**Hand-over note after the customer visit: tracked bomb disposal robot**

The customer is an integrator that fits out response trucks for police bomb squads. It wants a remotely driven, tracked robot with an arm and gripper, so that nobody has to walk up to a suspect bag or car. It expects to take 40 a year.

**Getting there**
- Pass an 800 mm clear doorway.
- Fit, arm folded, in a lift car 1,500 mm deep.
- Climb stairs of 35 degrees, and drive at 2.5 km/h on the flat.
- Work for two hours of mixed driving and handling per charge.

**Handling**
- Lift 20 kg at full reach, and 100 kg slung close in.
- Reach 1.6 m ahead of the tracks and 2.5 m above ground.
- Grip objects up to 250 mm across.

**Operating**
- The operator stands up to 150 m away. Squads run jammers, so radio can't be the only link.
- He needs to see the way ahead and behind, the gripper, and the arm at work from above.
- If power fails or someone hits the stop, nothing may drop or roll away.
- Expect rain, mud and sand.

**Fitting in**
- The trucks' chargers are 24 V.
- The ramp budget allows 375 kg before optional equipment.
- The squads' disruptor mounts have tongues for a DIN 650 size 12 T-slot.
- Every squad picks its own tools and sights, so these change from truck to truck. Squad technicians do routine repairs with hand tools.

**Money and our shop**
The works cost should stay below 80,000 euros. We are a sheet-metal and machining works for special vehicles. Dedicated tooling is approved only for parts that we need by the thousand, and two fitters do all the assembly.

# The design

**What the doorway, the lift and the load decide**

The doorway limits the width, the lift limits the folded length, and the arm must still reach well past the nose. The heavy cases are 20 kg at the fingertips with everything extended, 100 kg hanging from a downturned hand, and a 35 degree stair. I size the drives for a fully equipped vehicle of 384 kg, which is my estimate until one is weighed.

**An arm that folds past itself**

The shoulder stands 740 mm above ground. The upper arm is 770 mm long, the wrist lies 470 mm beyond the elbow, and the fingertips lie 480 mm beyond the wrist. That reaches 2.46 m upward and about 1.44 m ahead of the tracks, too little both ways. A fixed forearm 390 mm longer would solve it, but 100 kg hung from its wrist would ask 981 × 0.86 = 844 N m at the elbow, against 461 at 470 mm. With the hand straight, it would also bring the folded length from about 1.34 m to 1.73 m, too long for the lift. So the forearm telescopes by 390 mm.

The forearm lies beside the upper arm, so the two fold past each other, and the upper arm stows in a slot between the turret's cheeks. The hand returns to the upper arm's centre plane, so a centred payload doesn't twist that arm.

An elbow motor at the elbow would be simplest, but its gearbox weighs 9 kg and would add 9 × 9.81 × 0.77 = 68 N m at the shoulder. I put it in the turret and drive the elbow through a one-to-one duplex chain inside the upper arm. The forearm then keeps its angle as the shoulder moves, and the shoulder drive feels the load as a weight hung at the elbow.

**Torque, joint by joint**

- **Turret:** 135 N m through an 18:54 gear pair gives 405 N m before losses, rated 390. On a 20 degree cross slope the payload asks 20 × 9.81 × 2.285 × sin 20° = 153 N m; 100 kg below a level upper arm ask 981 × 0.945 × sin 20° = 317. The arm's own weight, still to be worked out, comes on top; if it asks more than the 73 N m left, such lifts must be kept to gentler slopes. A four-point bearing carries the turret.
- **Shoulder:** 100 kg asks 981 × 0.77 = 755 N m before the arm's own weight. The drive is rated 1,400 N m, on two taper roller bearings of 55 mm bore.
- **Elbow:** 20 kg at full stretch asks 196 × 1.34 = 263 N m, by my estimate about 410 with the arm's own weight. The drive is rated 550 N m. On a 51.5 mm sprocket radius that pulls 10.7 kN, against the chain's 57.8 kN. An M10 turnbuckle closes each strand and carries this at 10,700 / 58 = 184 MPa. When the clutch slips, it is 830 / 0.0515 / 58 = 278 MPa, so its steel, not yet specified, and the thread's fatigue life must be settled before release.
- **Telescope:** the ball screw drive gives 1,500 N, and 100 kg hung straight down asks 981 N. At full reach the payload puts 196 × 1,092 / 94 = 2.3 kN on the front pair of carriages.
- **Wrist:** pitch needs 196 × 0.48 = 94 N m for the payload and has 200. Roll has 50 N m, enough for 20 kg held 200 mm off axis, which asks 39.
- **Jaws:** 160 N m shared by two 135 mm links gives 593 N per jaw with the links straight ahead, their weakest position. Holding 20 kg then needs a friction coefficient of 0.17.

All these axes have slip clutches and spring brakes. The shoulder and elbow clutches slip at 2,200 and 830 N m, above the drives' peaks.

**Tracks a squad can mend**

A moulded rubber belt runs quietly, but 80 belts a year don't earn a large mould, and one tear strands the robot. I use a bought duplex roller chain with 75 screwed-on shoes a side. That makes 6,000 shoes a year, so here tooling pays: the shoes are stamped from 2.5 mm 42CrMo4 strip, then hardened and tempered, and the rubber pads are moulded and bonded on. A damaged shoe comes off with two screws.

Each track has a 1 kW motor on a 56:1 bevel gearbox. At 320 degrees a second and a sprocket radius of 157.7 mm it drives at 3.2 km/h. The stair asks 384 × 9.81 × sin 35° × 0.1577 / 2 = 170 N m a side. The drives give 165 continuously and 300 at peak, so stairs are short-time work. The brakes hold 8 × 56 = 448 N m a side.

Four wheels a side trail on 20 mm steel arms, which fit the 22.5 mm between hull and track. The front idler's axle is 258 mm up, so a normal step meets the track below it.

**A hull built round its batteries**

Four 12 V, 80 Ah lead-gel blocks would be cheaper and easier to charge, but they weigh 94 kg. With them the robot would come to about 411 kg before options, 36 over the ramp budget. So I use four lithium iron phosphate blocks of the same size, 12.8 V and 100 Ah each, which weigh 47 kg together and have their own protection circuits. They sit low, which steadies the vehicle under an extended arm.

Two blocks abreast take 350 mm. Add 5 mm clearance, 10 mm for the suspension nuts and a 10 mm wall on each side, and the hull is 400 mm wide. The tracks bring that to 685 mm.

The hull is laser-cut and bent 5052 sheet, welded: 10 mm sides, 5 mm belly and stern. The front suspension pivot lies near the side's free edge, so a 10 mm 42CrMo4 plate behind the wall serves as its nut. Two filtered vents in the sides let air in, and one in the lid lets out the controllers' heat and, should a cell fail, its gas. Each has 23 cm² free; whether that passes enough heat and gas has to be calculated.

**Machined where loads meet**

At 40 a year, castings are out. The upper arm is routed from 6061 plate as a 140 × 62 mm trough with a screwed cover. The forearm is two 10 mm plates with bent 6 mm sheet between them. Its carriage seats are milled after welding on one side and shimmed on the other, so weld distortion doesn't bind the slide. The inner tube is sawn from 100 × 50 mm box section.

The hand's 6061 housings are milled, with a lobe for the roll motor beside the spindle. The 7075 palm holds one hardened worm between two bronze sectors, so both jaws move together and the worm's separating forces cancel. The jaws are faced with 4 mm nitrile rubber, cut from ribbed sheet and bonded on, which leaves their windows and latching holes open. Motors, gearboxes, bearings, chains, cameras and radio are bought.

**Seeing, talking and changing tools**

Fixed cameras on the turret look forward and backward, and one on the palm watches the jaws. Two pan-tilt heads stand on the forearm and on a mast with 400 mm of lift. A reel with 200 m of optical fibre backs up the radio. A T-slot rail on the forearm takes the disruptor: its closed rear end bears the recoil, and two index plungers lock the mount. Three M5 screws pass the recoil on to the forearm; the disruptor's maker must state its size before they can be checked.

**Leads through moving joints**

The main leads rise through the slewing gear's 50 mm bore. The turret turns 205 degrees each way, so it needs no slip ring. A 27-link cable chain crosses the shoulder, and the wires then pass through the hollow elbow and wrist shafts. On the arm, only the endlessly turning gripper needs a slip ring. The stop button opens the contactor that feeds every drive and the firing unit; controllers and radio stay on.

**Building and servicing it**

The welded hull comes first, then suspension, track drives and tracks, turret, upper arm with its chain, forearm, hand and gripper. Most of the wiring follows, then the covers. Whether two fitters can build 40 a year this way is open until the assembly hours are added up. For service, eight M8 screws release the nose, and one M6 screw each the drawer's two catches. Then the batteries slide out as one drawer, which plugs itself in on return. The camera heads lift out after their knobs are slackened.

**Check against the brief**

- Doorway 800 mm: met, 685 mm.
- Lift 1,500 mm: met, about 1,340 mm folded.
- Stairs 35 degrees: to be tested. Peak torque suffices; motor heat and balance are open.
- Speed 2.5 km/h: met, 3.2 km/h.
- Two hours: to be tested. The 200 Ah allow 80 A on average at 80% discharge; hard driving takes about 98 A.
- 20 kg at full reach: to be tested. The calculated drive torque is enough, but a dropped find could go off, and on greasy bare metal friction may fall below the 0.17 that the jaws need. That is why they have ribbed rubber pads, which must be proved before release with wet and oily objects of 20 kg. Until then, smooth, greasy objects may slip unless the hand is rolled so that one jaw lies beneath them.
- 100 kg close in: to be tested. With the forearm level and the hand down, the load takes 981 × 0.47 = 461 of the elbow's 550 N m, leaving little, 89 N m, for the arm itself. If the arm's own moment in that pose, not yet calculated, is more, the elbow needs a stronger drive. Friction between the jaws can't hold it, as that would need 981 / (2 × 593) = 0.83, so the sling must pass through the jaws' windows. Tipping must be tried too.
- Reach: met, 1.83 m ahead and 2.85 m up.
- Grip 250 mm: met, 292 mm between the pads.
- Distance 150 m without radio: met, 200 m of fibre.
- Views: met with five cameras. The mast and tool holders hide part of the rear camera's picture, so the mast head has to complete it.
- Nothing drops or rolls: to be tested. The track brakes suffice by calculation; the arm's need a loaded trial. Mast and heads rely on self-locking drives.
- Rain, mud and sand: to be tested. The gripper's worm case keeps coarse sand out but isn't watertight, so the trial must show how often its grease, and the open track chains, need renewing.
- T-slot: met, 12 mm wide with a 20 × 9 mm undercut. 24 V supply: to be tested with the lithium blocks. Two in series take 29.2 V at most and no equalising charge, so each truck's charger has to be checked for that. A full set may also refuse the current that the tracks return downhill, which has to be tried; if it does, a braking resistor must be added. The trucks' charger leads need an M12 L-coded plug.
- Squads' own tools and sights: to be tested with each kit. A gripper tool's pegs and latch must reach through the 4 mm pads. A socket beside the T-slot rail gives a sight power, CAN and video.
- 375 kg before options: to be tested. Without about 20 kg of options my estimate is 384 − 20 = 364 kg, a margin of 11 kg that only the scales can settle. Tipping has to be tried with so little weight down low: about the front wheels, the lithium blocks hold the vehicle down with 47 × 9.81 × 0.225 = 104 N m less than gel ones would, and 20 kg at full reach pull with 196 × 2.09 = 410.
- Hand-tool repairs: met for shoes and camera heads. The batteries come out with hand tools too, but at 47 kg they need a low trolley under the drawer. On a 35 degree slope the loaded drawer's 50 kg pull with 281 N, and with the nose off only its plug would hold it. So two catches do, and they stay on until the trolley is in place. New worm sectors must be run in before full grip is used.
- 80,000 euros: not costed; that takes quotes for the bought parts and our shop hours, before release. Bent sheet, bought chain and tooling for shoes and pads only all serve it, but the lithium blocks give up the gel batteries' saving.

design.py (build123d, millimetres) builds the pieces and their assembly, and ends with product, the parts list, where each made piece names the folder of its shop programs. Its other words: bodies: what moves as one, the first standing still; joins: how the copies of a body hold; joints: a tree, each at 0 in the pose drawn; stops: copies that meet at the end of a range; loops: pins that close a linkage; couples: gears, screws, belts and cables; springs: their two ends; order: each copy with the way it comes from, and how far; show: about six seconds of the product at work; bends: pressed aside as the other moves; yearly: how many are made in a year; spec: the ratings, loads, sizes and flows of such a product; drives: what moves each axis; tools: tool points with their payload; harnesses: wires and cables with their ends, holds and runs, cut to length; tolerances: datums, sizes and fits that matter, by piece. Part 1 of 8:

FILE: design.py
"""The nose points to -y, the robot's left to +x."""
import functools
import math
from collections import defaultdict
from itertools import accumulate

from build123d import *


# Materials and finishes
AL_SHEET, AL, AL_HARD = "aluminium 5052-H32", "aluminium 6061-T6", "aluminium 7075-T6"
C45, ALLOY, STAINLESS, BRONZE, POM = "steel C45", "alloy steel 42CrMo4", "stainless steel 304", "phosphor bronze", "acetal (POM)"
OLIVE, BLACK, GREY = "#3d5230 paint", "#1b1c1f paint", "#84878c paint"
WHEEL_GREY, PLATED, ZINC = "#8a8783 anodised aluminium", "#8f7d5c zinc steel", "zinc steel"

# Metric screws, class 10.9 in zinc flake; they, the studs and the nuts are set with thread locker. Pitch, clearance hole, cap head, key, button head
METRIC = {2.5: (0.45, 2.9, 4.5, 2, 4.7), 3: (0.5, 3.4, 5.5, 2.5, 5.7), 4: (0.7, 4.5, 7, 3, 7.6), 5: (0.8, 5.5, 8.5, 4, 9.5), 6: (1, 6.6, 10, 5, 10.5),
          8: (1.25, 9, 13, 6, 14), 10: (1.5, 11, 16, 8, 17.5), 12: (1.75, 12.5, 18, 10, 21), 16: (2, 16.5, 24, 14, 28)}
PRESS, SEAT, PLAY, BOND = 0.04, 0.02, 0.06, 0.04  # on the diameter: interference of a press fit and of a bearing seat, clearance of a running and of a bonded fit

# Running gear
SIDES = (("right", -1, "-X"), ("left", 1, "+X"))
TRACK_X, TRACK_W, SHOES, SHOE_L, SHOE_T, PAD_T = 282.5, 120, 75, 36, 2.5, 11.5
HORN_X, HORN_W, HORN_H, HORN_WAIST, HORN_TIP, HORN_BEND, HORN_RELIEF = 44, 18, 20, 6, (34, 42), 5, 3.5
TAB_X, TAB_W, TAB_T = 28.8, 18, 2  # ISO 606 K1 attachments
CHAIN_PITCH, CHAIN_ROLLER, CHAIN_ROWS, CHAIN_INSIDE, CHAIN_W = 19.05, 12.07, 19.46, 11.68, 42  # ISO 606 12B-2
CHAIN_IN, CHAIN_OUT = 8, 13.5  # from the pitch line to the links' edges, and to the shoes on the ISO 606 K1 platforms
SPROCKET_Y, SPROCKET_Z, SPROCKET_TEETH, SPROCKET_T = 475, 192, 52, 10
SPROCKET_R = SPROCKET_TEETH * CHAIN_PITCH / 2 / math.pi
HUB_FACE, HUB_FACE_D, HUB_CONE_D, HUB_FLANGE_D, HUB_PCD, RING_BORE, RING_PCD = 60, 190, 236, 288, 85, 256, 273
WHEEL_D, WHEEL_W, WHEEL_CAP_D, WHEEL_YS = 186, 109, 88, [236 - 212 * k for k in range(4)]
WHEEL_Z = WHEEL_D / 2 + SHOE_T + PAD_T
WHEEL_WAIST, WHEEL_RIB_D, WHEEL_RIB_T = 64, 140, 5
ROLLER_D, ROLLER_CAP_D, ROLLER_Y, ROLLER_Z = 104, 42, 62, 306.5
ROLLER_WAIST, ROLLER_DISC_T, ROLLER_HUB_AT = 39, 10, 22
ROLLER_BEARING, ROLLER_BEARING_AT, ROLLER_CAP_THREAD = (17, 35, 10), (-52, 25), 38
IDLER_Y, IDLER_Z = -549.7, 258
WHEEL_BEARING, CAP_THREAD, DRIVE_BEARING, DRIVE_SEAL = (25, 52, 37), 55, (35, 62, 18), (42, 62, 7)
DRIVE_BEARING_XS, DRIVE_FLANGE_D, HUB_SPIGOT = (192, 236), 130, 50
ARM_X, ARM_T, ARM_REACH, ARM_DROP = 202, 20, 100, 50
LEVER_TOP, SPRING_FOOT, SPRING_X = (54, 114), (194, 38), 232  # from the arm's pivot
ARM_W, BUFFER_D, BUFFER_ALONG, ARM_LIFT, ARM_DROOP, PIVOT_D, PIVOT_BUSH_D, PIVOT_COLLAR_D, PIVOT_SHANK = 36, 40, 70, 8, 3, 30, 34, 40, 22
TAIL_L, TAIL_W, TAIL_ANGLE, DROOP_PIN_D, CORNER_SPRING_ALONG, CORNER_SPRING_L = 40, 20, 176, 10, 104, 69
TENSION_X, TENSION_T, TENSION_BOLT, TENSION_HEAD, TENSION_SPRING, TENSION_TRAVEL = 211.5, 21, 42, 102, 73, 10
TONGUE_L, TONGUE_W, GIB_W, SEAT_NUT_H, LINER_T, LINER_BACK, LINER_START, GUIDE_SCREWS = 170, 50, 8, 10.8, 2, 32, 15, ((25, 58), (100, 44))

# Hull
HULL_W, HULL_T, SKIN_T, BELLY_Z, DECK_Z, DECK_T, DECK_W = 400, 10, 5, 110, 410, 10, 440
STERN_Y, NOSE_Y, BROW_Y, CHIN_Y, BULGE_R = 525, -560, -487, -493, 82
HULL_IN, FLOOR_Z, UNDER_DECK, FENDER_X = HULL_W / 2 - HULL_T, BELLY_Z + SKIN_T, DECK_Z - DECK_T, (HULL_W + DECK_W) / 4
NOSE_LINE = [(BROW_Y, DECK_Z), (NOSE_Y, 335), (NOSE_Y, 180), (CHIN_Y, BELLY_Z)]
NOSE_SCREWS, NOSE_SHIM = ((-453, 388), (-453, 373), (-331, 288), (-305, 288)), 1
SIDE_RIB, SIDE_RIB_YS, SIDE_RIB_Z = (6, 108, 18), (132, 300), 193
VENT_D, SIDE_VENT, LID_VENT = 60, (300, 328), (0, 260)
STERN_FOOT, STERN_RIB_XS, STERN_RIB_ZS, STERN_RIB_T = 258, (-10, 45), (300, 395), 12
HULL_NUT_H, PIVOT_PLATE_SCREWS = 10, ((-484, 192), (-454, 190))
BELLY_LINE = [(CHIN_Y + 4, BELLY_Z), (STERN_Y + STERN_FOOT - BELLY_Z, BELLY_Z, BULGE_R - SKIN_T), (STERN_Y, STERN_FOOT)]
HATCH_W, HATCH_YS, LID_W, LID_YS = 350, (15, 500), 386, (-3, 518)
FOAM_T, SEAL_GAP = 3, 2
BATTERY, BATTERY_X, BATTERY_YS = (168, 260, 211), 91, (-312, -38)  # group 24 lithium block
DRAWER_YS, DRAWER_Z, PACK_Z, FRAME_T = (-475, 107), FLOOR_Z + 1, FLOOR_Z + 4, 10
ROD_YS, ROD_L, ROD_DEPTH, ROD_BAR_H, ROD_BAR_SCREWS = (-15, 15), 210, 18, 30, range(-60, 61, 30)
TRAY_Z, TRAY_YS = 278, (110, 400)
PACK_PLUG_X, PACK_PLUG_W, PACK_PLUG_L, PACK_PLUG_Z = -70, 70, 50, 360
STERN_STOP, STERN_ISOLATOR, STERN_LAMP, STERN_SOCKETS = (85, 368), (150, 362), (116, 372), ((140, 305), (85, 320), (85, 282))
STERN_GLANDS = ((-95, 372), (-40, 372), (-80, 310))
TURRET_Y = -205

SHOULDER_Y, SHOULDER_Z, UPPER_L, FORE_L, WRIST_Z, STROKE = -175, 740, 770, 470, -7, 390
TURRET_POSE, SHOULDER_POSE, WRIST_POSE, FINGER_POSE = -2.5, -4.7, -21.5, -5
SHOULDER_ZERO = 5  # above level; from here the arm sinks 85 degrees and lifts 144 to its stowed place

# Turret
BASE_W, BASE_L, BASE_Z, RING_D = DECK_W, 390, 425, 295
TURRET_W, TURRET_FRONT, TURRET_REAR, TURRET_LOW, TURRET_TOP, TURRET_T, COVER_T, TURRET_FLOOR = 430, -105, 200, 463, 822, 8, 4, 478
TURRET_IN, CHEEK_XS, FRONT_TOP = TURRET_W / 2 - COVER_T, (45, 65), 697
HOOD_LINE = [(TURRET_REAR, TURRET_FLOOR), (TURRET_REAR, 722), (140, TURRET_TOP), (-139, TURRET_TOP)]
DRUM_D, DRUM_BORE, CARRIER_D, CARRIER_END, REDUCER_END, REDUCER_PCD = 164, 148, 116, 108, 152, 132
DRUM_SEAMS, DRUM_PLUG = (86, 97), (-203, 690)
RECESS_W, RECESS_ZS, RECESS_BACK = 194, (512, 648), -52
SLEW_BEARING, SLEW_INNER_PCD, SLEW_OUTER_PCD, SLEW_OPENING, PINION_BUSH = (90, 210, 28), 112, 187, 170, (40, 44, 10)
SLEW_MODULE, SLEW_TEETH, PINION_TEETH, GEAR_ZS, STOOL_ZS, STOOL_W, STOOL_LEG = 3, 54, 18, (489, 507), (509, 524), 86, (42, 82)
SHOULDER_BEARING, SHOULDER_SEAL, WORM_DROP, WORM_X = (55, 80, 17), (62, 80, 7), 30, 171
SHOULDER_BEARING_XS, SHAFT_NUT_XS, ENCODER_X, SHAFT_END, SHAFT_HEXAGON = (52, 72), (89, 100), 104, 136, 46
TROUGH_LIP, TROUGH_T = (-110, 683), 3
RADIO_X, RADIO_YS, RADIO_ZS = -300, (-48, 110), (488, 772)
AERIAL_BOX_X, AERIAL_BOX_YS, AERIAL_BOX_ZS = -250, (-109, -66), (561, 710)

# Cameras
LAMP_D, LENS_D, OPTIC_L, BLOCK_L, BLOCK_H, LAMP_X, DRIVE_LAMP_X = 36, 30, 34, 60, 60, 47, 55

# Upper arm
UPPER_W, UPPER_H, UPPER_WALL, UPPER_WEB, RIB_Z, UPPER_COVER_T, COVER_RIM_T, COVER_BORE = 62, 140, 7, 8, 36, 7, 3, 115
ELBOW_TEETH, ELBOW_LINKS, ELBOW_LEG = 17, 29, 10  # pitches of each of the two chains, and of its lower leg
ELBOW_SPROCKET_R, ELBOW_SPROCKET_HALF = ELBOW_TEETH * CHAIN_PITCH / 2 / math.pi, (CHAIN_ROWS + SPROCKET_T) / 2
ELBOW_BEARING, ELBOW_SEAL, ELBOW_BORE, ELBOW_SPIGOT, ELBOW_PCD = (50, 72, 15), (58, 72, 6), 30, 84, 103
RAIL_X, RAIL_POSTS, SEAM_DEPTH, TRUNK_D, COVER_SCREW_YS = -12, (-190, -365, -540, -715), 0.5, 7, (-84, *[-141 - 78.5 * k for k in range(8)])
RIB_WINDOWS, TURNBUCKLE_D = ((-366, -315), (-445, -387)), 19
ARCH_X, ARCH_FOOT, ARCH_W, ARCH_H, ARCH_PITCH, BOLLARD = 69, (75, 839), 42, 26, 30, (97, -56)
ARCH_SLOPES = (41, 26, 14, 3, -8, -12, -14, -16, -17, -20, -21, -24, -36, -36, -21, -9, -4, -5, -7, -34, -71, -104, -139, -174, -185, -184, -185)  # of the cable chain's links, from the foot forward
ARCH_SWING, ARCH_BIGHT, ARCH_PIN_D, ARCH_CHEEK, ARM_GLAND, CHAIN_END_YS, CHAIN_END_ZS, CHAIN_END_T = 40, 21, 6, 2.4, (-160, -12), (-196, -160), (-70, -24), 3

# Forearm and telescope
FORE_XS, FORE_T, ROOF_T, FORE_TOP, FORE_REAR, MOUTH_Y, MOUTH_ZS = (70, 168), 10, 6, 181, 265, -372, (-70, 65)
FORE_X, FORE_IN = sum(FORE_XS) / 2, (FORE_XS[0] + FORE_T, FORE_XS[1] - FORE_T)
ROOF_LINE = [(FORE_REAR, 100), (FORE_REAR, FORE_TOP), (-38, FORE_TOP), (-104, MOUTH_ZS[1]), (MOUTH_Y, MOUTH_ZS[1])]
KEEL_LINE = [(MOUTH_Y, MOUTH_ZS[0]), (205, MOUTH_ZS[0]), (FORE_REAR, 55), ROOF_LINE[0]]
TUBE_W, TUBE_H, TUBE_WALL, TUBE_Z, TUBE_YS = 50, 100, 4, -2, (-420, 178)
CARRIAGE_YS, SCREW_Z, BULKHEAD_YS, BELT_Y, BELT_CENTRES, PULLEY_D = (-342, -248), 15, (186, 208), 217, 130, 37
RAIL_L, RAIL_W, CARRIAGE_W, CARRIAGE_L, GUIDE_H, GUIDE_SEAT, GUIDE_SHIM, POCKET_DEPTH = 555, 15, 32, 58.8, 16, 1, 1, 6
NUT_BLOCK_YS, DOG_YS, END_STOP_L, OVERRUN, BULKHEAD_NOTCH = (136, 166), (132, 162), 25, 2, 133
LOOP_X, LOOP_FIXED, LOOP_MOVING, LOOP_D, CLIP_EYE, CONDUIT_YS = 149, (-5, 105), (100, 37), 7, 12, (-300, -25)
SIDE_POCKETS, COVER_POCKETS = [((-195, -70), (-54, 48)), ((70, 176), (-54, 48))], [((-195, 176), (-54, 44)), ((-25, 176), (54, 165))]
ACCESSORY_Y, FORE_SEAM_Y = -135, -248
T_SLOT_X, T_SLOT_W, T_SLOT_H, T_SLOT_END = 15, 20, 9, 55
WRIST_XS, WRIST_GEAR_D, WRIST_GEAR_XS, WRIST_PILOT_D, WRIST_OUTPUT_D, WRIST_SLOT = (92, 147), 98, (100, 134), 74, 64, (-26, 34)

# Hand and gripper; lengths count forward from the pitch axis
HAND_BACK, HAND_SEAM, HAND_PLATE_T, HAND_NOSE, HAND_PAD_X, HAND_BORE = -104, 36, 6, 135, 68, 95
# Upper halves of the hand's sections, from the pad over the crown and the motor's lobe: at the tail, the waist and the seam
HAND_TAIL = [(HAND_PAD_X, 18), (63, 28), (48, 33), (26, 46), (0, 51), (-26, 46), (-48, 33), (-68, 30), (-89, 21), (-98, 0)]
HAND_WAIST = [(HAND_PAD_X, 24), (63, 32), (48, 36), (26, 49), (0, 54), (-26, 49), (-48, 35), (-68, 33), (-91, 23), (-101, 0)]
HAND_BELLY = [(HAND_PAD_X, 26), (63, 35), (48, 44), (26, 54), (0, 57), (-26, 53), (-48, 45), (-68, 37), (-93, 24), (-103, 0)]
HAND_FLARE, HAND_SHOULDER, HAND_NOSE_D = (-8, 24), 68, 98
SPOT_FACES, SPOT_FACE_D, SPOT_FACE_AT = [(65, -25), (65, 25)], 24, 100
NOSE_ROWS = [(HAND_SHOULDER + (HAND_NOSE - HAND_SHOULDER) * u * (1.85 - 0.85 * u), (1 - u) * (1 + 0.95 * u)) for u in (k / 12 for k in range(13))]  # a parabola: how much of the belly is left outside the round nose
HAND_SCREWS = [(-45, -28), (-45, 28), (61, -22), (61, 22)]
HAND_DOWELS = [(-52, 27), (61, 0)]
ROLL_MODULE, ROLL_TEETH, ROLL_PINION_TEETH, ROLL_GEAR_AT, ROLL_BEARING, ROLL_BEARING_AT = 1.5, 60, 31, (50, 64), (60, 78, 10), (70, 125)
CAMERA_LEAD_D, CAMERA_LEAD_AT = 3.5, HAND_NOSE + 5.5
LOBE_X = -ROLL_MODULE * (ROLL_TEETH + ROLL_PINION_TEETH) / 2
PALM_AT, PALM_FLANGE_D, PALM_H, PALM_SLOT, PALM_BACK, PALM_NECK, PALM_NOSE = 150, 96, 58, 26, 156, 182, 276
PALM_PLAN = [(104, -PALM_BACK, 3), (104, -180, 20), (44, -PALM_NOSE, 3)]
PALM_WALL, PALM_POST_W, PALM_FACE_W, PALM_FACE_T = 160, 40, 68, 10
PALM_POST_AT, PALM_SCREW_X, PALM_SCREW_Z, PALM_LID_SCREWS = 252, 40, 6, [(15, -268), (76, -164)]
INNER_PIVOT, OUTER_PIVOT, LINK_L, LINK_W, PIN_D, JAW_H, JAW_GAP, FINGERTIP = (60, -215), (89, -185), 135, 20, 10, 38, 28, 480
JAW_TONGUE, JAW_ROOT, JAW_RAMP, JAW_PAD_T, FORK_DEPTHS = 12, 395, 32, 4, (42, 21)
WORM_MODULE, WORM_D, SECTOR_TEETH, SECTOR_T, SECTOR_PIN = 2, 20, 50, 15, 38
SECTOR_TIP, SECTOR_GAPS, CASE_GAP, WIPER_ANGLE = WORM_MODULE * (SECTOR_TEETH / 2 + 1), (13.5, 33.5), 0.3, 231

# Pan-tilt heads; heights count from the top of the clamp
NECK_D, NECK_H, SPIGOT_D, CLAMP_W, CLAMP_H, SERVO_D, SERVO_L = 56, 45, 44, 56, 21, 46, 32
YOKE_W, YOKE_GAP, YOKE_T, YOKE_ZS, TILT_Z = 132, 102, 50, (59, 108), 208
BARREL_D, BARREL_BORE, BARREL_FRONT, BARREL_BACK, SLEEVE_D = 88, 76, 80, 52, 52
HEAD_LAMP_X, HEAD_LAMP_Z, HEAD_LAMP_FRONT = 23.5, 62, 72
ARM_HEAD_Y, ARM_HEAD_Z, HEAD_DIPS, HEAD_PANS = -16, 245, (20, 50), (0, 0)

# Mast, fibre reel and tool magazine
MAST_X, MAST_Y, MAST_SECTION, MAST_ZS, MAST_WALL, MAST_INNER_W, MAST_INNER_ZS, MAST_STROKE = -185, 600, (70, 60), (190, 1040), 3, 45, (520, 1098), 400
MAST_CHAIN_Y, MAST_CHAIN_XS, MAST_CHAIN_ZS, MAST_CHAIN_BELLY, MAST_CHAIN_W, MAST_CHAIN_H = 48, (-51, 72), (1052, 555, 810), 110, 30, 22
INLET_Z, INLET_FLANGE, INLET_PITCH, PLUG_D, BOOT_D, BOOT_R = 1078, 38, 30, 35, 16, 24
KNOB_Y, KNOB_Z, KNOB_STUD, CLAMP_EAR_XS, CLAMP_L, CLAMP_SPLIT = 33, -8, 30, (-22, 16), 82, (-4, -3)
REEL_W, REEL_YS, REEL_FLOOR, REEL_STEP = 390, (178, 505), 435, 552
REEL_LINE = [(REEL_YS[1], REEL_FLOOR), (REEL_YS[1], REEL_STEP), (418, REEL_STEP), (392, 660, 70), (262, 660, 70), (REEL_YS[0], REEL_STEP), (REEL_YS[0], REEL_FLOOR)]
LATCH_YS, LATCH_Z, LATCH_H = (182, 196, 218), 462, 46
REEL_STUD_Y, REEL_SLIDE = 480, 12
HOLDER_XS, HOLDER_W, HOLDER_FOOT, HOLDER_SLOPE, HOLDER_L = (-250, 0, 250), 114, (538, 596), 42, 215

# Boards and cables
MAIN_BOARD, ARM_BOARD, FOREARM_BOARD, HAND_BOARD = (130, 80), (190, 116), (124, 58), (88, 50)
BOARD_T, BOARD_INSET, SPACER_H, BUS_D = 1.6, 4.5, 6, 5
MOTOR_SOCKET_XS, MOTOR_SOCKET_Y, SUPPLY_SOCKET, TRUNK_OUTLET, TRUNK_INLET = (-32, 20, 63), 40.5, (-70, 15), (62, -8), (-39, -20)
ARM_AMPS, FOREARM_AMPS, HAND_AMPS = (19, 12, 7), (6, 6), (5, 4)  # at rated torque: shoulder, elbow, turret; telescope, wrist pitch; wrist roll, jaws


# --- Features

CUT, KEEP = Mode.SUBTRACT, Mode.INTERSECT
WORLD = Location()
WAYS = {sign + axis: Vector(*[(axis == a) * (1 if sign == "+" else -1) for a in "XYZ"]) for sign in "+-" for axis in "XYZ"}


def point(axis, level, u, v):
    """The point at level along the axis; u and v are the other two coordinates in x, y, z order."""
    return Vector(*{"X": (level, u, v), "Y": (u, level, v), "Z": (u, v, level)}[axis[-1]])


def facing(way, x, y, z, turn=0):
    """The place of a round piece whose own z points that way."""
    return Location(Plane((x, y, z), x_dir=(0, 1, 0) if way[1] == "X" else (1, 0, 0), z_dir=WAYS[way])) * Rot(0, 0, turn)


def spot(frame, *xyz):
    return [round(v, 3) for v in (frame * Pos(*xyz)).position]


def heading(frame, way):
    return [round(v, 5) for v in (frame * Pos(WAYS[way] if isinstance(way, str) else Vector(way).normalized())).position - frame.position]


def polar(r, angle, u=0, v=0):
    return u + r * math.cos(math.radians(angle)), v + r * math.sin(math.radians(angle))


def circle_of(count, d, start=0, u=0, v=0):
    return [polar(d / 2, start + 360 * k / count, u, v) for k in range(count)]


def grid(us, vs):
    return [(u, v) for u in us for v in vs]


def both(value, about=0):
    return about - value, about + value


def mirrored(half):
    return [*half, *[(-u, *rest) for u, *rest in reversed(half) if u]]


def corner(before, at, after, r):
    """Start, middle and end of the radius r in a corner."""
    a, b = (before - at).normalized(), (after - at).normalized()
    half = math.acos(a.dot(b)) / 2
    return at + a * (r / math.tan(half)), at + (a + b).normalized() * (r / math.sin(half) - r), at + b * (r / math.tan(half))


def outline(points):
    """A sketch through corners (u, v) or (u, v, radius)."""
    at = [Vector(p[0], p[1]) for p in points]
    turns = [corner(at[k - 1], at[k], at[(k + 1) % len(at)], p[2]) if len(p) > 2 and p[2] else (at[k],) for k, p in enumerate(points)]
    lines = [Edge.make_line(turns[k - 1][-1], turn[0]) for k, turn in enumerate(turns) if (turns[k - 1][-1] - turn[0]).length > 1e-6]
    with BuildSketch() as sketch:
        make_face([*lines, *[Edge.make_three_point_arc(*turn) for turn in turns if len(turn) == 3]])
    return sketch.sketch


def wrap_of(circles):
    """For circles (u, v, r) in anticlockwise order: the angles at which a taut band meets and leaves each."""
    leaves = [math.degrees(math.atan2(b[1] - a[1], b[0] - a[0]) - math.acos((a[2] - b[2]) / math.dist(a[:2], b[:2]))) for a, b in zip(circles, [*circles[1:], circles[0]])]
    return [(leaves[k - 1], leaves[k - 1] + (leaves[k] - leaves[k - 1]) % 360) for k in range(len(circles))]


def round_about(circles, grow=0):
    """A sketch of all that a taut band round the circles encloses."""
    arcs = [[polar(r + grow, angle, u, v) for angle in (a, (a + b) / 2, b)] for (u, v, r), (a, b) in zip(circles, wrap_of(circles))]
    with BuildSketch() as sketch:
        with BuildLine():
            for k, arc in enumerate(arcs):
                Line(arcs[k - 1][2], arc[0])
                ThreePointArc(*arc)
        make_face()
    return sketch.sketch


def along_band(circles, count):
    """Evenly spaced stations (u, v, outward angle) on that band, from where it meets the first circle."""
    wraps, legs = wrap_of(circles), []
    for k, ((u, v, r), (a, b)) in enumerate(zip(circles, wraps)):
        u2, v2, r2 = circles[(k + 1) % len(circles)]
        legs.append((u, v, r, a, math.radians(b - a) * r, math.dist(polar(r, b, u, v), polar(r2, b, u2, v2))))
    step, run, stations = sum(leg[4] + leg[5] for leg in legs) / count, 0, []
    for u, v, r, a, arc, straight in legs:
        while run < arc + straight - 1e-6:
            angle = a + math.degrees(min(run, arc) / r)
            stations.append((*polar(max(run - arc, 0), angle + 90, *polar(r, angle, u, v)), angle))
            run += step
        run -= arc + straight
    return stations


def prism(axis, sketch, a, b, mode=Mode.ADD):
    """Extrudes a sketch, or an outline's corners, from a to b along the axis."""
    a, b = sorted((a, b))
    plane = {"X": Plane.YZ.offset(a), "Y": Plane.XZ.offset(-b), "Z": Plane.XY.offset(a)}[axis]
    extrude(plane * (outline(sketch) if isinstance(sketch, list) else sketch), amount=b - a, dir=plane.z_dir, mode=mode)


def block(xs, ys, zs, mode=Mode.ADD, r=0, axis="Z"):
    """A box between those limits; its edges along the axis have the radius r."""
    span, (u0, u1), (v0, v1) = {"X": (xs, ys, zs), "Y": (ys, xs, zs), "Z": (zs, xs, ys)}[axis]
    prism(axis, [(u0, v0, r), (u1, v0, r), (u1, v1, r), (u0, v1, r)], *span, mode)


def rounds(axis, centres, d, a, b, mode=Mode.ADD):
    """Bosses or bores of diameter d."""
    with BuildSketch() as sketch:
        with Locations(*centres):
            Circle(d / 2)
    prism(axis, sketch.sketch, a, b, mode)


def hexagon(flats, a, b, mode=Mode.ADD):
    prism("Z", circle_of(6, flats / math.cos(math.pi / 6)), a, b, mode)


def chamfered(profile, edge):
    """The half section (r, z) of a profile (d, z), with its square outer corners chamfered."""
    at = [Vector(p[0] / 2, p[1]) for p in profile]
    sense, section = sum(at[k - 1].cross(at[k]).Z for k in range(len(at))), []
    for k, p in enumerate(at):
        a, b = at[k - 1] - p, at[(k + 1) % len(at)] - p
        if edge and len(profile[k]) == 2 and p.X > 0 and abs(a.dot(b)) < 1e-6 and b.cross(a).Z * sense > 0 and min(a.length, b.length) > 2.5 * edge:
            section += [tuple(p + way.normalized() * edge)[:2] for way in (a, b)]
        else:
            section.append((p.X, p.Y, *profile[k][2:]))
    return section


def turned(profile, edge=0.5, mode=Mode.ADD, at=WORLD):
    """Revolves a profile of (diameter, z) or (diameter, z, radius) about z."""
    revolve(at * (Plane.XZ * outline(chamfered(profile, edge))), Axis.Z.located(at), mode=mode)


def steps(z, *lengths):
    """A stepped profile from z: each step is (diameter, z at its end)."""
    ends = [z, *[end for _, end in lengths]]
    return [(d, level) for k, (d, _) in enumerate(lengths) for level in ends[k:k + 2]]


def shaft(z, outside, inside=None, edge=0.5, at=WORLD):
    """A turned piece that is stepped outside and, if it is hollow, inside."""
    bore = steps(z, *(inside or [(0, outside[-1][1])]))
    if len(bore) > 2:
        bore = [p for k, p in enumerate(bore) if p[0] or k in (0, 1, len(bore) - 2, len(bore) - 1)]
    turned([*steps(z, *outside), *reversed(bore)], edge, at=at)


def inner_line(line, t, r):
    """The corners of a folded sheet's other face, which lies t to the left of the line."""
    at, other = [Vector(p[0], p[1]) for p in line], []
    for k, p in enumerate(at):
        ways = [(b - a).normalized() for a, b in ((at[max(k - 1, 0)], p), (p, at[min(k + 1, len(at) - 1)])) if a != b]
        left = [Vector(-w.Y, w.X) for w in (ways[0], ways[-1])]
        q = p + (left[0] + left[1]) * (t / (1 + left[0].dot(left[1])))
        radius = line[k][2] if len(line[k]) > 2 else r
        other.append((q.X, q.Y, 0 if len(ways) < 2 else radius + t * (ways[0].cross(ways[1]).Z < 0)))
    return other


def folded(axis, line, t, r, a, b):
    """Sheet t thick to the left of a line of corners, bent with the inner radius r, from a to b along the axis."""
    other = inner_line(line, t, r)
    face = [(p[0], p[1], q[2] and 2 * (p[2] if len(p) > 2 else r) + t - q[2]) for p, q in zip(line, other)]
    prism(axis, [*face, *reversed(other)], a, b)


def gear_teeth(module, teeth, backlash=0.15):
    """The sketch of an involute gear, 20 degrees, with a tooth on +x; its flanks run out past the blank."""
    pitch, involute = module * teeth / 2, lambda a: math.tan(a) - a
    base, root, tip = pitch * math.cos(math.radians(20)), pitch - 1.25 * module, pitch + 1.1 * module
    run_out, hob_tip = 1.25 * module / math.tan(math.radians(20)), math.pi * module / 4 + backlash / 2 - 1.25 * module * math.tan(math.radians(20))
    radii = [math.hypot(root, run_out) * (1 - k / 4) + tip * k / 4 for k in range(5)]
    half = [math.degrees((math.pi * module / 2 - backlash) / 2 / pitch + involute(math.radians(20)) - involute(math.acos(base / r))) for r in radii]
    fillet = [(math.hypot(root, t), 180 / teeth - math.degrees(math.atan(t / root) - (t - hob_tip) / pitch)) for t in (0, run_out / 2)]
    with BuildLine(mode=Mode.PRIVATE) as tooth:
        for side in (-1, 1):
            Spline(*[polar(r, side * h) for r, h in zip(radii, half)])
            ThreePointArc(*[polar(r, side * h) for r, h in (*fillet, (radii[0], half[0]))])
        ThreePointArc(*[polar(tip, side * half[-1]) for side in (-1, 0, 1)])
        ThreePointArc(*[polar(root, angle) for angle in (fillet[0][1], 180 / teeth, 360 / teeth - fillet[0][1])])
    with BuildSketch() as sketch:
        make_face([edge.rotate(Axis.Z, 360 * k / teeth) for k in range(teeth) for edge in tooth.edges()])
    return sketch.sketch


def sprocket_teeth(teeth, pitch_r, roller):
    """The sketch of an ISO 606 sprocket, with a roller seat on +x."""
    seat, tip = 0.51 * roller + 0.15, pitch_r + 0.45 * roller
    mouth = math.degrees((seat / math.cos(math.radians(20)) + (tip - pitch_r) * math.tan(math.radians(20))) / tip)
    gap = lambda a: [polar(tip, a - mouth), (*polar(pitch_r - seat / math.sin(math.radians(20)), a), seat), polar(tip, a + mouth)]
    return outline([p for k in range(teeth) for p in gap(360 * k / teeth)])


def keyseat(d, width, depth, a, b):
    """DIN 6885 keyseat on the +x side of a shaft."""
    block((d / 2 - depth, d), both(width / 2), (a, b), CUT, width / 2, "X")


def keyway(d, width, depth, a, b):
    """DIN 6885 keyway on the +x side of a bore."""
    block((0, d / 2 + depth), both(width / 2), (a, b), CUT)


# --- The list of pieces, their places and their screws

PIECES, PLACES, BODIES, BODY_OF, HOLES = {}, defaultdict(list), defaultdict(list, hull=[]), {}, defaultdict(list)
in_work = []


def on(body, *places):
    return [(body, place) for place in places or [WORLD]]


def placed(copies, *places):
    return [(body, frame * place) for body, frame in copies for place in places]


def add_copies(name, copies):
    names = []
    for body, place in copies:
        PLACES[name].append(place)
        names.append(f"{name}-{len(PLACES[name])}")
        BODIES[body].append(names[-1])
        BODY_OF[names[-1]] = body
    return names


def listed(entry, copies):
    """Enters the piece of a make_ function in the list, under that function's name."""
    def enter(function):
        name = function.__name__[5:].replace("_", " ").capitalize()
        PIECES[name] = {**entry, "threads": list(entry.get("threads", []))} if "bought" in entry else {"folder": function.__name__[5:], **entry}
        add_copies(name, copies)

        @functools.cache
        def build():
            in_work.append(name)
            return function()
        return build
    return enter


def made(material, finish, copies, **more):
    return listed({"material": material, "finish": finish, **more}, copies)


def bought(what, material, finish, grams, copies, **more):
    return listed({"bought": what, "material": material, "finish": finish, "grams": grams, **more}, copies)


def standard(what, copies):
    return listed({"bought": what}, copies)


def thread(d, a, b, male=True, pitch=None):
    return {"male": male, "d": d, "pitch": pitch or METRIC[d][0], "from": [0, 0, a], "to": [0, 0, b]}


def one(name):
    return name if name in BODY_OF or name[0] == "@" else name + "-1"


def every(name):
    return [f"{name}-{k + 1}" for k in range(len(PLACES[name]))]


def place_of(copy):
    name, _, number = one(copy).rpartition("-")
    return PLACES[name][int(number) - 1]


def note_hole(copy, seat, **hole):
    """Notes a screw's hole in the coordinates of the copy's piece, once for all of its copies."""
    name, local = one(copy).rpartition("-")[0], place_of(copy).inverse() * seat
    at, along = local.position, Vector(heading(local, "-Z"))
    middle = at + along * hole["depth"] / 2
    for other in HOLES[name]:
        apart = other["at"] + other["along"] * other["depth"] / 2 - middle
        if apart.cross(along).length < 0.05 and apart.length < (hole["depth"] + other["depth"]) / 2 and other["d"] == hole["d"]:
            return
    HOLES[name].append({"at": at, "along": along, **hole})
    if hole.get("tap") and "bought" in PIECES[name]:
        PIECES[name]["threads"].append({**thread(hole["d"], 0, 0, False), "from": list(at), "to": list(at + along * hole["depth"])})


def screws(size, frame, way, level, centres, grip, through, into, sunk=0):
    """Screws whose heads face that way and seat at level, through grip mm of some copies into another. Gives their step of the order."""
    norm, (d, length) = size.split()[0], map(float, size.split("M")[1].split("x"))
    name = {"ISO4762": "Cap screw ", "ISO7380": "Button screw ", "ISO10642": "Countersunk screw ", "ISO4017": "Hexagon screw "}[norm] + size.split()[1]
    PIECES.setdefault(name, {"bought": size, "finish": ZINC})
    seats = [frame * facing(way, *point(way, level, u, v)) for u, v in centres]
    for seat in seats:
        for k, copy in enumerate(through):
            head = {"sink": 2.24 * d + 0.1} if norm == "ISO10642" else {"bore": (METRIC[d][4 if norm == "ISO7380" else 2] // 1 + 1, sunk)} if sunk else {}
            note_hole(copy, seat, d=METRIC[d][1], depth=grip, **({} if k else head))
        note_hole(into, seat * Pos(0, 0, -grip), d=d, depth=length - grip + 2 * METRIC[d][0], tap=METRIC[d][0])
    return {"put": add_copies(name, on(BODY_OF[one(into)], *seats)), "from": heading(frame, way), "travel": length + 5}


def cut_holes(holes):
    """Cuts plain, sunk and tapped holes; a tapped hole runs on at its core size; it, or a dowel's, goes right through where little would be left."""
    solid, tools = BuildPart._get_context().part, []
    for hole in holes:
        d, depth, profile = hole["d"], hole["depth"], []
        if hole.get("tap"):
            core = depth + 2 * hole["tap"]
            if not all(solid.is_inside(hole["at"] + hole["along"] * z) for z in (depth, core + 0.3 * d + 0.5)):
                depth = hole["through"] = core + 0.3 * d + 0.5
            else:
                profile = [(d - hole["tap"], depth), (d - hole["tap"], core)]
        if hole.get("dowel") and not solid.is_inside(hole["at"] + hole["along"] * (depth + 0.3 * d + 0.5)):
            depth = hole["through"] = depth + 0.3 * d + 0.5
        mouth = [(0, 0), (d, 0)]
        if "sink" in hole:
            mouth = [(0, 0), (hole["sink"], 0), (d, (hole["sink"] - d) / 2)]
        if "bore" in hole:
            mouth = [(0, -hole["bore"][1]), *steps(-hole["bore"][1], (hole["bore"][0], 0)), (d, 0)]
        profile = [*mouth, (d, depth), *profile]
        section = Face(Wire.make_polygon([(w / 2, 0, z) for w, z in [*profile, (0, profile[-1][1] + 0.3 * d * hole.get("blind", 0))]]))
        tools.append(Plane(hole["at"], z_dir=hole["along"]) * Solid.revolve(section, 360, Axis.Z))
    if tools:
        add(tools, mode=CUT)


def screw_holes():
    """The holes of all the screws that pass or enter the piece in work."""
    cut_holes(HOLES[in_work[-1]])


def drilled(way, level, centres, d, depth, at=WORLD, **kind):
    """Holes into the face that looks that way; kind: tap=pitch, ream=True, or blind=True for the drill's point."""
    cut_holes([{"at": (at * Pos(point(way, level, u, v))).position, "along": -Vector(heading(at, way)), "d": d, "depth": depth, **kind} for u, v in centres])


# --- Standard parts


@functools.cache
def make_screw(size):
    with BuildPart() as part:
        norm, (d, length) = size.split()[0], map(float, size.split("M")[1].split("x"))
        _, _, cap, key, button = METRIC[d]
        head = {"ISO4762": [(d, 0), (cap, 0), (cap, 0.9 * d), (cap - 0.2 * d, d), (0, d)], "ISO4017": [(d, 0), (0, 0)],
                "ISO7380": [(d, 0), (button, 0), (button, 0.08 * d), (0.8 * button, 0.35 * d), (0.5 * button, 0.55 * d), (0, 0.55 * d)],
                "ISO10642": [(d, -0.62 * d), (2.24 * d, 0), (0, 0)]}[norm]
        turned([(0, -length), (0.8 * d, -length), (d, 0.1 * d - length), *head], 0)
        if norm == "ISO4017":
            hexagon(cap, 0, 0.63 * d)
        else:
            hexagon(key if norm == "ISO4762" else 0.62 * d, head[-1][1] - 0.4 * d, head[-1][1], CUT)
    return part.part


@functools.cache
def make_dowel(size):
    with BuildPart() as part:
        d, length = map(float, size.split()[1].split("x"))
        shaft(0, [(d, length)], edge=0.1 * d)
    return part.part


def slotted_nut(d, outside, face, height, slot):
    """A KM lock nut, which bears on its upper face."""
    with BuildPart() as part:
        turned([(d, 0), (outside, 0), (outside, height - 3), (face, height), (d, height)], 0)
        with PolarLocations(outside / 2, 4):
            Box(slot - 1, slot, 3 * height, mode=CUT)
    return part.part


def nut(d, flats, height):
    with BuildPart() as part:
        hexagon(flats, 0, height)
        rounds("Z", [(0, 0)], d, 0, height, CUT)
    return part.part


def flange_nut(d, flats, flange, height):
    with BuildPart() as part:
        hexagon(flats, 0, height)
        rounds("Z", [(0, 0)], flange, 0, 3)
        rounds("Z", [(0, 0)], d, 0, height, CUT)
    return part.part


def ring(bore, d, width, edge=0.3):
    with BuildPart() as part:
        shaft(0, [(d, width)], [(bore, width)], edge)
    return part.part


def inner_ring(bore, d, width):
    return ring(bore, bore + 0.4 * (d - bore), width)


def outer_ring(bore, d, width):
    return ring(bore + 0.4 * (d - bore) + 0.1, d, width)


def lip_seal(bore, d, width):
    with BuildPart() as part:
        turned([(d, 0), (d, width), (bore + 3, width), (bore, width / 2), (bore, width / 2 - 1), (bore + 3, 1), (bore + 5, width - 2), (d - 4, width - 2), (d - 4, 0)], 0)
    return part.part


def parallel_key(d, width, height, depth, length):
    with BuildPart() as part:
        block((d / 2 - depth, d / 2 - depth + height), both(width / 2), (0, length), r=width / 2, axis="X")
    return part.part


def coils(d, wire, a, b, count):
    """The body of a coil spring along z."""
    pitch = (b - a) / count
    crests = [(w, a + pitch * (k + f)) for k in range(count) for w, f in ((d - 0.6 * wire, 0), (d, 0.25), (d, 0.75))]
    turned([*crests, (d - 0.6 * wire, b), (d - 2 * wire, b), (d - 2 * wire, a)], 0)



TURRET = Pos(0, TURRET_Y, 0) * Rot(0, 0, TURRET_POSE)
SLEW = TURRET * Pos(0, SLEW_MODULE * (SLEW_TEETH + PINION_TEETH) / 2, 0)
SHOULDER = TURRET * Pos(0, SHOULDER_Y, SHOULDER_Z)
UPPER = SHOULDER * Rot(-SHOULDER_POSE, 0, 0)
FORE = UPPER * Pos(0, -UPPER_L, 0) * Rot(SHOULDER_POSE, 0, 0)
WRIST = FORE * Pos(0, -FORE_L, WRIST_Z)
HAND = WRIST * Rot(-WRIST_POSE, 0, 0)


# --- Hull


def side_place(side, x, y, z, turn=0):
    """The place of a piece on the hull's side whose own z points outward."""
    return facing(side[2], side[1] * x, y, z, side[1] * turn)


STATIONS = [(side, k, y - ARM_REACH, WHEEL_Z + ARM_DROP) for side in SIDES for k, y in enumerate(WHEEL_YS, 1)]
MIDDLES, CORNERS = ([station for station in STATIONS if station[1] in ks] for ks in ((2, 3), (1, 4)))
ARM_SLOPE = math.degrees(math.atan2(-ARM_DROP, ARM_REACH))
DROOP_PIN = polar((TAIL_W + DROOP_PIN_D) / 2, TAIL_ANGLE - ARM_DROOP - 90, *polar(TAIL_L - 8, TAIL_ANGLE - ARM_DROOP))  # from the arm's pivot


def buffer_at(y, z):
    """An arm meets its buffer at the end of its lift."""
    return polar((ARM_W + BUFFER_D) / 2, ARM_SLOPE + ARM_LIFT + 90, *polar(BUFFER_ALONG, ARM_SLOPE + ARM_LIFT, y, z))


@made(AL_SHEET, OLIVE, on("hull", Pos(-HULL_W / 2, 0, 0), Pos(HULL_IN, 0, 0)))
def make_hull_side():
    with BuildPart() as part:
        nose, belly = inner_line(NOSE_LINE, SKIN_T + SEAL_GAP, 8 - SEAL_GAP), inner_line(BELLY_LINE, SKIN_T, 8)
        brow, chin = ((a[0] + (z - a[1]) * (b[0] - a[0]) / (b[1] - a[1]), z) for a, b, z in ((*nose[:2], UNDER_DECK), (*nose[2:], FLOOR_Z)))
        stern = [(STERN_Y - SKIN_T, belly[-1][1] + belly[-1][0] - STERN_Y + SKIN_T), (STERN_Y - SKIN_T, UNDER_DECK)]
        prism("X", [brow, *nose[1:-1], chin, belly[1], *stern], 0, HULL_T)
        rounds("X", [(SPROCKET_Y, SPROCKET_Z)], 84.4, 0, HULL_T, CUT)
        rounds("X", [SIDE_VENT], VENT_D, 0, HULL_T, CUT)
        drilled("+X", HULL_T, [*[s[2:] for s in STATIONS[:4]], (ROLLER_Y, ROLLER_Z)], PIVOT_SHANK, HULL_T, ream=True)
        drilled("+X", HULL_T, [*[buffer_at(*s[2:]) for s in STATIONS[:4]], *[(y + SPRING_FOOT[0], z + SPRING_FOOT[1]) for _, _, y, z in MIDDLES[:2]]], 12, HULL_T, tap=1.75)
        screw_holes()
    return part.part


@made(AL_SHEET, OLIVE, on("hull"))
def make_nose():
    with BuildPart() as part:
        folded("X", NOSE_LINE, SKIN_T, 8, *both(HULL_W / 2))
    return part.part


@made(AL_SHEET, OLIVE, on("hull", Pos(NOSE_SHIM - HULL_IN, 0, 0), Pos(HULL_IN - NOSE_SHIM - HULL_T, 0, 0)))
def make_nose_lug():
    with BuildPart() as part:
        prism("X", [(NOSE_Y + SKIN_T, 225), (-292, 275, 8), (-292, 302, 8), (-444, 397, 8), (-464, 397, 8), (NOSE_Y + SKIN_T, 320)], 0, HULL_T)
        prism("X", [(-538, 246, 8), (-350, 282, 8), (-350, 318, 8), (-420, 358, 8), (-484, 358, 8), (-538, 312, 8)], 0, HULL_T, CUT)
        screw_holes()
    return part.part


@bought("laminated shim washer 8.4 x 14 x 1", "aluminium", "aluminium", 0.3, on("hull", *[side_place(side, HULL_IN - NOSE_SHIM, *at) for side in SIDES for at in NOSE_SCREWS]))
def make_nose_shim():  # peeled to the welded hull's width
    return ring(8.4, 14, NOSE_SHIM, 0)


@bought("self-adhesive EPDM foam strip 10 x 3", "foam EPDM", "black rubber", 7, on("hull"))
def make_nose_seal():
    with BuildPart() as part:
        line = [p[:2] for p in inner_line(NOSE_LINE, SKIN_T, 8)]
        folded("X", line, FOAM_T, 8 - FOAM_T, *both(HULL_W / 2))
        block(both(HULL_IN), (NOSE_Y, 0), (line[-1][1] + 8, line[0][1] - 8), CUT)
    return part.part


@made(AL_SHEET, OLIVE, on("hull"))
def make_belly():
    with BuildPart() as part:
        folded("X", BELLY_LINE, SKIN_T, 8, *both(HULL_W / 2))
    return part.part


@made(AL_SHEET, OLIVE, on("hull", Pos(0, STERN_Y, 0)))
def make_stern():
    with BuildPart() as part:
        block(both(HULL_W / 2), (-SKIN_T, 0), (STERN_FOOT, UNDER_DECK))
        rounds("Y", [STERN_STOP, STERN_ISOLATOR], 22.4, -SKIN_T, 0, CUT)  # IEC 60947 22 mm panel holes
        drilled("+Y", 0, [*STERN_SOCKETS, *STERN_GLANDS], 16, SKIN_T, tap=1.5)
        drilled("+Y", 0, [STERN_LAMP], 12, SKIN_T, tap=1)
        screw_holes()
    return part.part


@made(AL_SHEET, OLIVE, on("hull", Pos(0, 0, UNDER_DECK)))
def make_deck():
    with BuildPart() as part:
        prism("Z", mirrored([(HULL_W / 2, BROW_Y + 4.7), (HULL_W / 2, -468), (DECK_W / 2, -468, 3), (DECK_W / 2, STERN_Y, 3)]), 0, DECK_T)
        for ys in (HATCH_YS, both(165, TURRET_Y)):
            block(both(HATCH_W / 2), ys, (0, DECK_T), CUT, 3)
        screw_holes()
    return part.part


@made(AL, OLIVE, on("hull", Pos(-DECK_W / 2, 0, UNDER_DECK), Pos(HULL_W / 2, 0, UNDER_DECK)))
def make_fender():
    with BuildPart() as part:
        block((0, (DECK_W - HULL_W) / 2), (-330, STERN_Y), (-30, 0))
        screw_holes()
    return part.part


@made(AL, OLIVE, on("hull", *[Pos(x, y, SIDE_RIB_Z) for x, y in grid((-HULL_W / 2 - SIDE_RIB[0], HULL_W / 2), SIDE_RIB_YS)]))
def make_side_rib():
    with BuildPart() as part:
        block(*[(0, size) for size in SIDE_RIB])
    return part.part


@made(AL, OLIVE, on("hull", *[Pos(x, STERN_Y, 0) for x in STERN_RIB_XS]))
def make_stern_rib():  # takes attachments; screws plug its threads
    with BuildPart() as part:
        block(both(12.5), (0, STERN_RIB_T), STERN_RIB_ZS)
        screw_holes()
    return part.part

@made(AL, OLIVE, on("hull", Pos(0, NOSE_Y, 245)))
def make_tow_bar():
    with BuildPart() as part:
        prism("Z", mirrored([(28, -46, 6), (60, -8, 12), (HULL_W / 2, -8), (HULL_W / 2, 0)]), 0, 30)
        drilled("+Z", 30, [(0, -24)], 18, 30)
    return part.part


DRAWER_H = PACK_Z + FRAME_T + 0.3 - FLOOR_Z


@made(AL_SHEET, OLIVE, on("hull", *[Pos(x - HULL_T / 2, 0, 0) for x in both(120)]))
def make_drawer_keeper():  # on the nose, it holds the battery drawer in and down
    with BuildPart() as part:
        (y0, z0, _), (y1, z1, _) = inner_line(NOSE_LINE, SKIN_T, 8)[2:]
        chin, face, hook = [(y0 + (z - z0) * (y1 - y0) / (z1 - z0), z) for z in (155, DRAWER_Z + 7)], DRAWER_YS[0] - 0.3, FLOOR_Z + DRAWER_H
        prism("X", [*chin, (face, chin[1][1]), (face, hook), (face + 10, hook), (face + 16, hook + 2), (face + 16, hook + 16, 4)], 0, HULL_T)
    return part.part


@bought("self-adhesive UHMW-PE slide tape 25 x 1", "PE", "white plastic", 14, on("hull", *[Pos(x, 0, FLOOR_Z) for x in (-172, 0, 172)]))
def make_slide_tape():
    with BuildPart() as part:
        block(both(12.5), DRAWER_YS, (0, DRAWER_Z - FLOOR_Z))
    return part.part


# Air comes in behind the tracks' upper runs and takes the controllers' heat, or a failed cell's gas, out through the lid
@bought("splash-proof vent 60 mm with water-repellent filter, 23 cm2 free", "PA6", "black plastic", 18,
        on("hull", *[side_place(side, HULL_W / 2, *SIDE_VENT) for side in SIDES], Pos(*LID_VENT, DECK_Z + SEAL_GAP + 4)))
def make_vent():
    with BuildPart() as part:
        shaft(-10, [(VENT_D - 0.2, 0), (VENT_D + 8, 3)], [(VENT_D - 3, 3)], 0)
        for x in (-15, 0, 15):
            block(both(0.75, x), both(math.sqrt((VENT_D / 2) ** 2 - x ** 2)), (0, 3))
    return part.part


@made(AL, OLIVE, on("hull", Pos(0, DRAWER_YS[1], FLOOR_Z)))
def make_drawer_stop():  # holds the battery drawer's far end down
    with BuildPart() as part:
        prism("X", [(0.5, 0), (15, 0), (15, 25), (-10, 25), (-10, DRAWER_H), (0.5, DRAWER_H)], *both(70))
    return part.part


CATCH_T, CATCH_SCREW = 8, (-462, 146)
CATCH_X = HULL_IN - HULL_NUT_H - CATCH_T


@made(AL_SHEET, "aluminium", on("hull", Pos(-CATCH_X - CATCH_T, 0, 0), Pos(CATCH_X, 0, 0)))
def make_drawer_catch():  # holds the battery drawer while the nose is off; its heel bears on the frame, so one screw is enough
    with BuildPart() as part:
        edge, heel = DRAWER_YS[0] - 0.5, PACK_Z + FRAME_T + 0.5
        prism("X", [(edge - 9, FLOOR_Z + 3), (edge, FLOOR_Z + 3), (edge, heel), (-446, heel), (-446, 160, 6), (edge - 9, 160, 6)], 0, CATCH_T)
        screw_holes()
    return part.part


@made(AL, OLIVE, on("hull", *[Pos(s * HULL_IN, sum(TRAY_YS) / 2, TRAY_Z - 25) * Rot(0, 0, 90 - 90 * s) for s in (-1, 1)]))
def make_ledge():
    with BuildPart() as part:
        block((-40, 0), both(140), (0, 15))
        screw_holes()
    return part.part


LID_SCREWS = grid(both(184), (30, 180, 330, 490)) + grid(both(70), (6, 509))


@made("foam", "black rubber", on("hull", Pos(0, 0, DECK_Z)))
def make_lid_gasket():  # closed-cell EPDM
    with BuildPart() as part:
        block(both(LID_W / 2), LID_YS, (0, FOAM_T), r=8)
        block(both(HATCH_W / 2), HATCH_YS, (0, FOAM_T), CUT, 3)
        rounds("Z", LID_SCREWS, 10, 0, FOAM_T, CUT)
    return part.part


@bought("aluminium spacer 5.3 x 10 x 2", "aluminium", "aluminium", 0.3, on("hull", *[Pos(x, y, DECK_Z) for x, y in LID_SCREWS]))
def make_lid_spacer():
    return ring(5.3, 10, SEAL_GAP, 0)


@made(AL_SHEET, OLIVE, on("hull", Pos(0, 0, DECK_Z + SEAL_GAP)))
def make_deck_lid():
    with BuildPart() as part:
        block(both(LID_W / 2), LID_YS, (0, 4), r=8)
        rounds("Z", [LID_VENT], VENT_D, 0, 4, CUT)
        screw_holes()
    return part.part


# --- Tracks

TRACK_PATH = [(SPROCKET_Y, SPROCKET_Z, SPROCKET_R), (ROLLER_Y, ROLLER_Z, WHEEL_WAIST / 2 + CHAIN_IN),
              *[(y, z, WHEEL_D / 2 - CHAIN_OUT) for y, z in ((IDLER_Y, IDLER_Z), (WHEEL_YS[-1], WHEEL_Z), (WHEEL_YS[0], WHEEL_Z))]]
CHAIN_PINS = along_band(TRACK_PATH, 2 * SHOES)
SHOE_STATIONS = along_band(TRACK_PATH, 4 * SHOES)[1::4]
SHOE_PLACES = [Pos(s * TRACK_X, y, z) * Rot(angle - 90, 0, 0) * Pos(0, 0, CHAIN_OUT) for s in (-1, 1) for y, z, angle in SHOE_STATIONS]
SHOE_SCREWS = grid(both(TAB_X), [0])
SPROCKETS = [(f"{side[0]} sprocket", side_place(side, 0, SPROCKET_Y, SPROCKET_Z, CHAIN_PINS[0][2])) for side in SIDES]
DRIVE_SEATS = [("hull", side_place(side, 0, SPROCKET_Y, SPROCKET_Z)) for side in SIDES]


def out_by(copies, *levels):
    """The same copies, each shifted along its own z."""
    return [(body, place * Pos(0, 0, z)) for body, place in copies for z in levels]


@bought("roller chain 12B-2, duplex, 150 pitches, with K1 attachments on both sides of the outer links", "steel", "grey steel", 7400, on("hull", Pos(-TRACK_X, 0, 0), Pos(TRACK_X, 0, 0)))
def make_track_chain():
    with BuildPart() as tabs:
        for s in (-1, 1):
            root, tip = CHAIN_W / 2, TAB_X + 8
            prism("Y", [(s * x, z) for x, z in ((root - TAB_T, 4 - CHAIN_OUT), (root, 4 - CHAIN_OUT), (root, -TAB_T), (tip, -TAB_T), (tip, 0), (root - TAB_T, 0))], *both(TAB_W / 2))
        rounds("Z", SHOE_SCREWS, METRIC[6][1], -TAB_T, 0, CUT)
    with BuildPart() as part:
        chain(TRACK_PATH, CHAIN_PINS)
        with Locations(*[Pos(TRACK_X, 0, 0) * place for place in SHOE_PLACES[:SHOES]]):
            add(tabs.part)
    return part.part


def chain(path, pins):
    """A duplex roller chain: three bands of link plates, and the rollers between them."""
    prism("X", round_about(path, CHAIN_IN), *both(CHAIN_W / 2))
    prism("X", round_about(path, -CHAIN_IN), *both(CHAIN_W / 2), CUT)
    for x in both(CHAIN_ROWS / 2):
        prism("X", round_about(path, CHAIN_IN + 1), *both(CHAIN_INSIDE / 2, x), CUT)
    rounds("X", [pin[:2] for pin in pins], CHAIN_ROLLER, *both((CHAIN_ROWS + CHAIN_INSIDE) / 2))


@made(ALLOY, "grey steel", on("hull", *SHOE_PLACES))
def make_track_shoe():  # hardened; its horns stand across the track and take the wheels' side thrust on edge
    with BuildPart() as part:
        edge, root = SHOE_L / 2, SHOE_L / 2 - SHOE_T - HORN_BEND
        block(both(TRACK_W / 2), both(edge), (0, SHOE_T))
        for s in (-1, 1):
            block((s * (HORN_X - HORN_W - HORN_RELIEF), s * (HORN_X + HORN_RELIEF)), (root, edge), (0, SHOE_T), CUT)
            folded("X", [(edge, -HORN_H), (edge, SHOE_T), (root - 1, SHOE_T)], SHOE_T, HORN_BEND, s * (HORN_X - HORN_W), s * HORN_X)
            for side, tip in zip((HORN_X - HORN_W, HORN_X), HORN_TIP):
                prism("Y", [(s * tip, -HORN_H), (s * side, -HORN_H), (s * side, -HORN_WAIST)], root, edge, CUT)
        screw_holes()
    return part.part


@made("rubber NR", "#34363a rubber", on("hull", *[place * Pos(0, 0, SHOE_T) for place in SHOE_PLACES]))
def make_track_pad():
    with BuildPart() as part:
        prism("X", mirrored([(14.5, 0), (9, PAD_T, 2)]), *both(TRACK_W / 2))
        prism("Y", mirrored([(TRACK_W / 2, 0), (TRACK_W / 2 - 2, PAD_T)]), *both(SHOE_L / 2), KEEP)
        for x, y in SHOE_SCREWS:  # room for the screws' tips
            turned([(0, 0), (8, 0), (7, 4.5), (0, 4.5)], 0, CUT, Pos(x, y))
    return part.part


RING_HALF, JACKING_HOLES = (CHAIN_ROWS + SPROCKET_T) / 2, circle_of(6, RING_PCD, 30)


@made(AL, WHEEL_GREY, out_by(SPROCKETS, TRACK_X))
def make_sprocket_hub():
    with BuildPart() as part:
        rim = steps(RING_HALF - 6, (RING_BORE - 0.2, RING_HALF), (HUB_FLANGE_D, RING_HALF + 10))
        turned([*rim, (HUB_CONE_D, RING_HALF + 10), (HUB_FACE_D, HUB_FACE, 3), (0, HUB_FACE), (0, HUB_FACE - 7), (HUB_SPIGOT, HUB_FACE - 7), (HUB_SPIGOT, HUB_FACE - 12),
                (HUB_FACE_D - 10, HUB_FACE - 12), (HUB_CONE_D - 6, RING_HALF), (HUB_CONE_D - 6, RING_HALF - 6)])
        screw_holes()
    return part.part


@made(C45, "blackened steel", out_by(SPROCKETS, TRACK_X))
def make_sprocket():
    with BuildPart() as part:
        duplex_sprocket(SPROCKET_TEETH, SPROCKET_R, CHAIN_ROLLER, CHAIN_ROWS, SPROCKET_T, CHAIN_IN, RING_BORE)
        rounds("Z", circle_of(12, RING_BORE - 38, 15), 64, *both(RING_HALF), CUT)  # lightened between its screws
        drilled("+Z", RING_HALF, JACKING_HOLES, 8, 2 * RING_HALF, tap=1.25)
        screw_holes()
    return part.part


def land_d(pitch_r, plates):
    return round(2 * (pitch_r - plates) - 0.12, 1)


def duplex_sprocket(teeth, pitch_r, roller, rows, width, plates, bore, edge=0):
    """Two rows of teeth; the chain's middle plates lie on the land between them."""
    tip, half = round(2 * pitch_r + 0.8 * roller - 0.5), (rows + width) / 2
    shaft(-half, [(tip, width - half), (land_d(pitch_r, plates), half - width), (tip, half)], [(bore, half)], edge)
    prism("Z", sprocket_teeth(teeth, pitch_r, roller), -half, half, KEEP)


@made(ALLOY, ZINC, SPROCKETS, threads=[thread(35, 180, DRIVE_BEARING_XS[0] + 2, pitch=1.5)])
def make_drive_shaft():
    with BuildPart() as part:
        face = TRACK_X + HUB_FACE - 12
        shaft(110, [(30, 180), (35 + SEAT, 254), (42, face - 14), (100, face), (HUB_SPIGOT - PLAY, face + 4)], [(0, 265), (24, face + 4)])
        keyseat(30, 8, 4, 118, 168)
        screw_holes()
    return part.part


@bought("parallel key DIN 6885 A 8x7x50", C45, "steel", 21, out_by(SPROCKETS, 118))
def make_drive_key():
    return parallel_key(30, 8, 7, 4, 50)


@bought("lock nut KM7, M35x1.5", "steel", "steel", 53, out_by(SPROCKETS, 184), threads=[thread(35, 0, 8, False, 1.5)])
def make_lock_nut():
    return slotted_nut(35, 52, 44, 8, 5)


@made(AL, OLIVE, DRIVE_SEATS)
def make_drive_housing():
    with BuildPart() as part:
        shaft(HULL_IN + 1, [(84, HULL_W / 2), (DRIVE_FLANGE_D, HULL_W / 2 + 12), (84, 262)], [(62 - SEAT, 210), (55, 236), (62 - SEAT, 262)])
        screw_holes()
    return part.part


TAPER_35 = "taper roller bearing 32007, 35 x 62 x 18"


@bought(TAPER_35, "bearing steel", "steel", 130, out_by(SPROCKETS, *DRIVE_BEARING_XS))
def make_drive_bearing_inner():
    return inner_ring(*DRIVE_BEARING)


@bought(TAPER_35, "bearing steel", "steel", 95, out_by(DRIVE_SEATS, *DRIVE_BEARING_XS))
def make_drive_bearing_outer():
    return outer_ring(*DRIVE_BEARING)
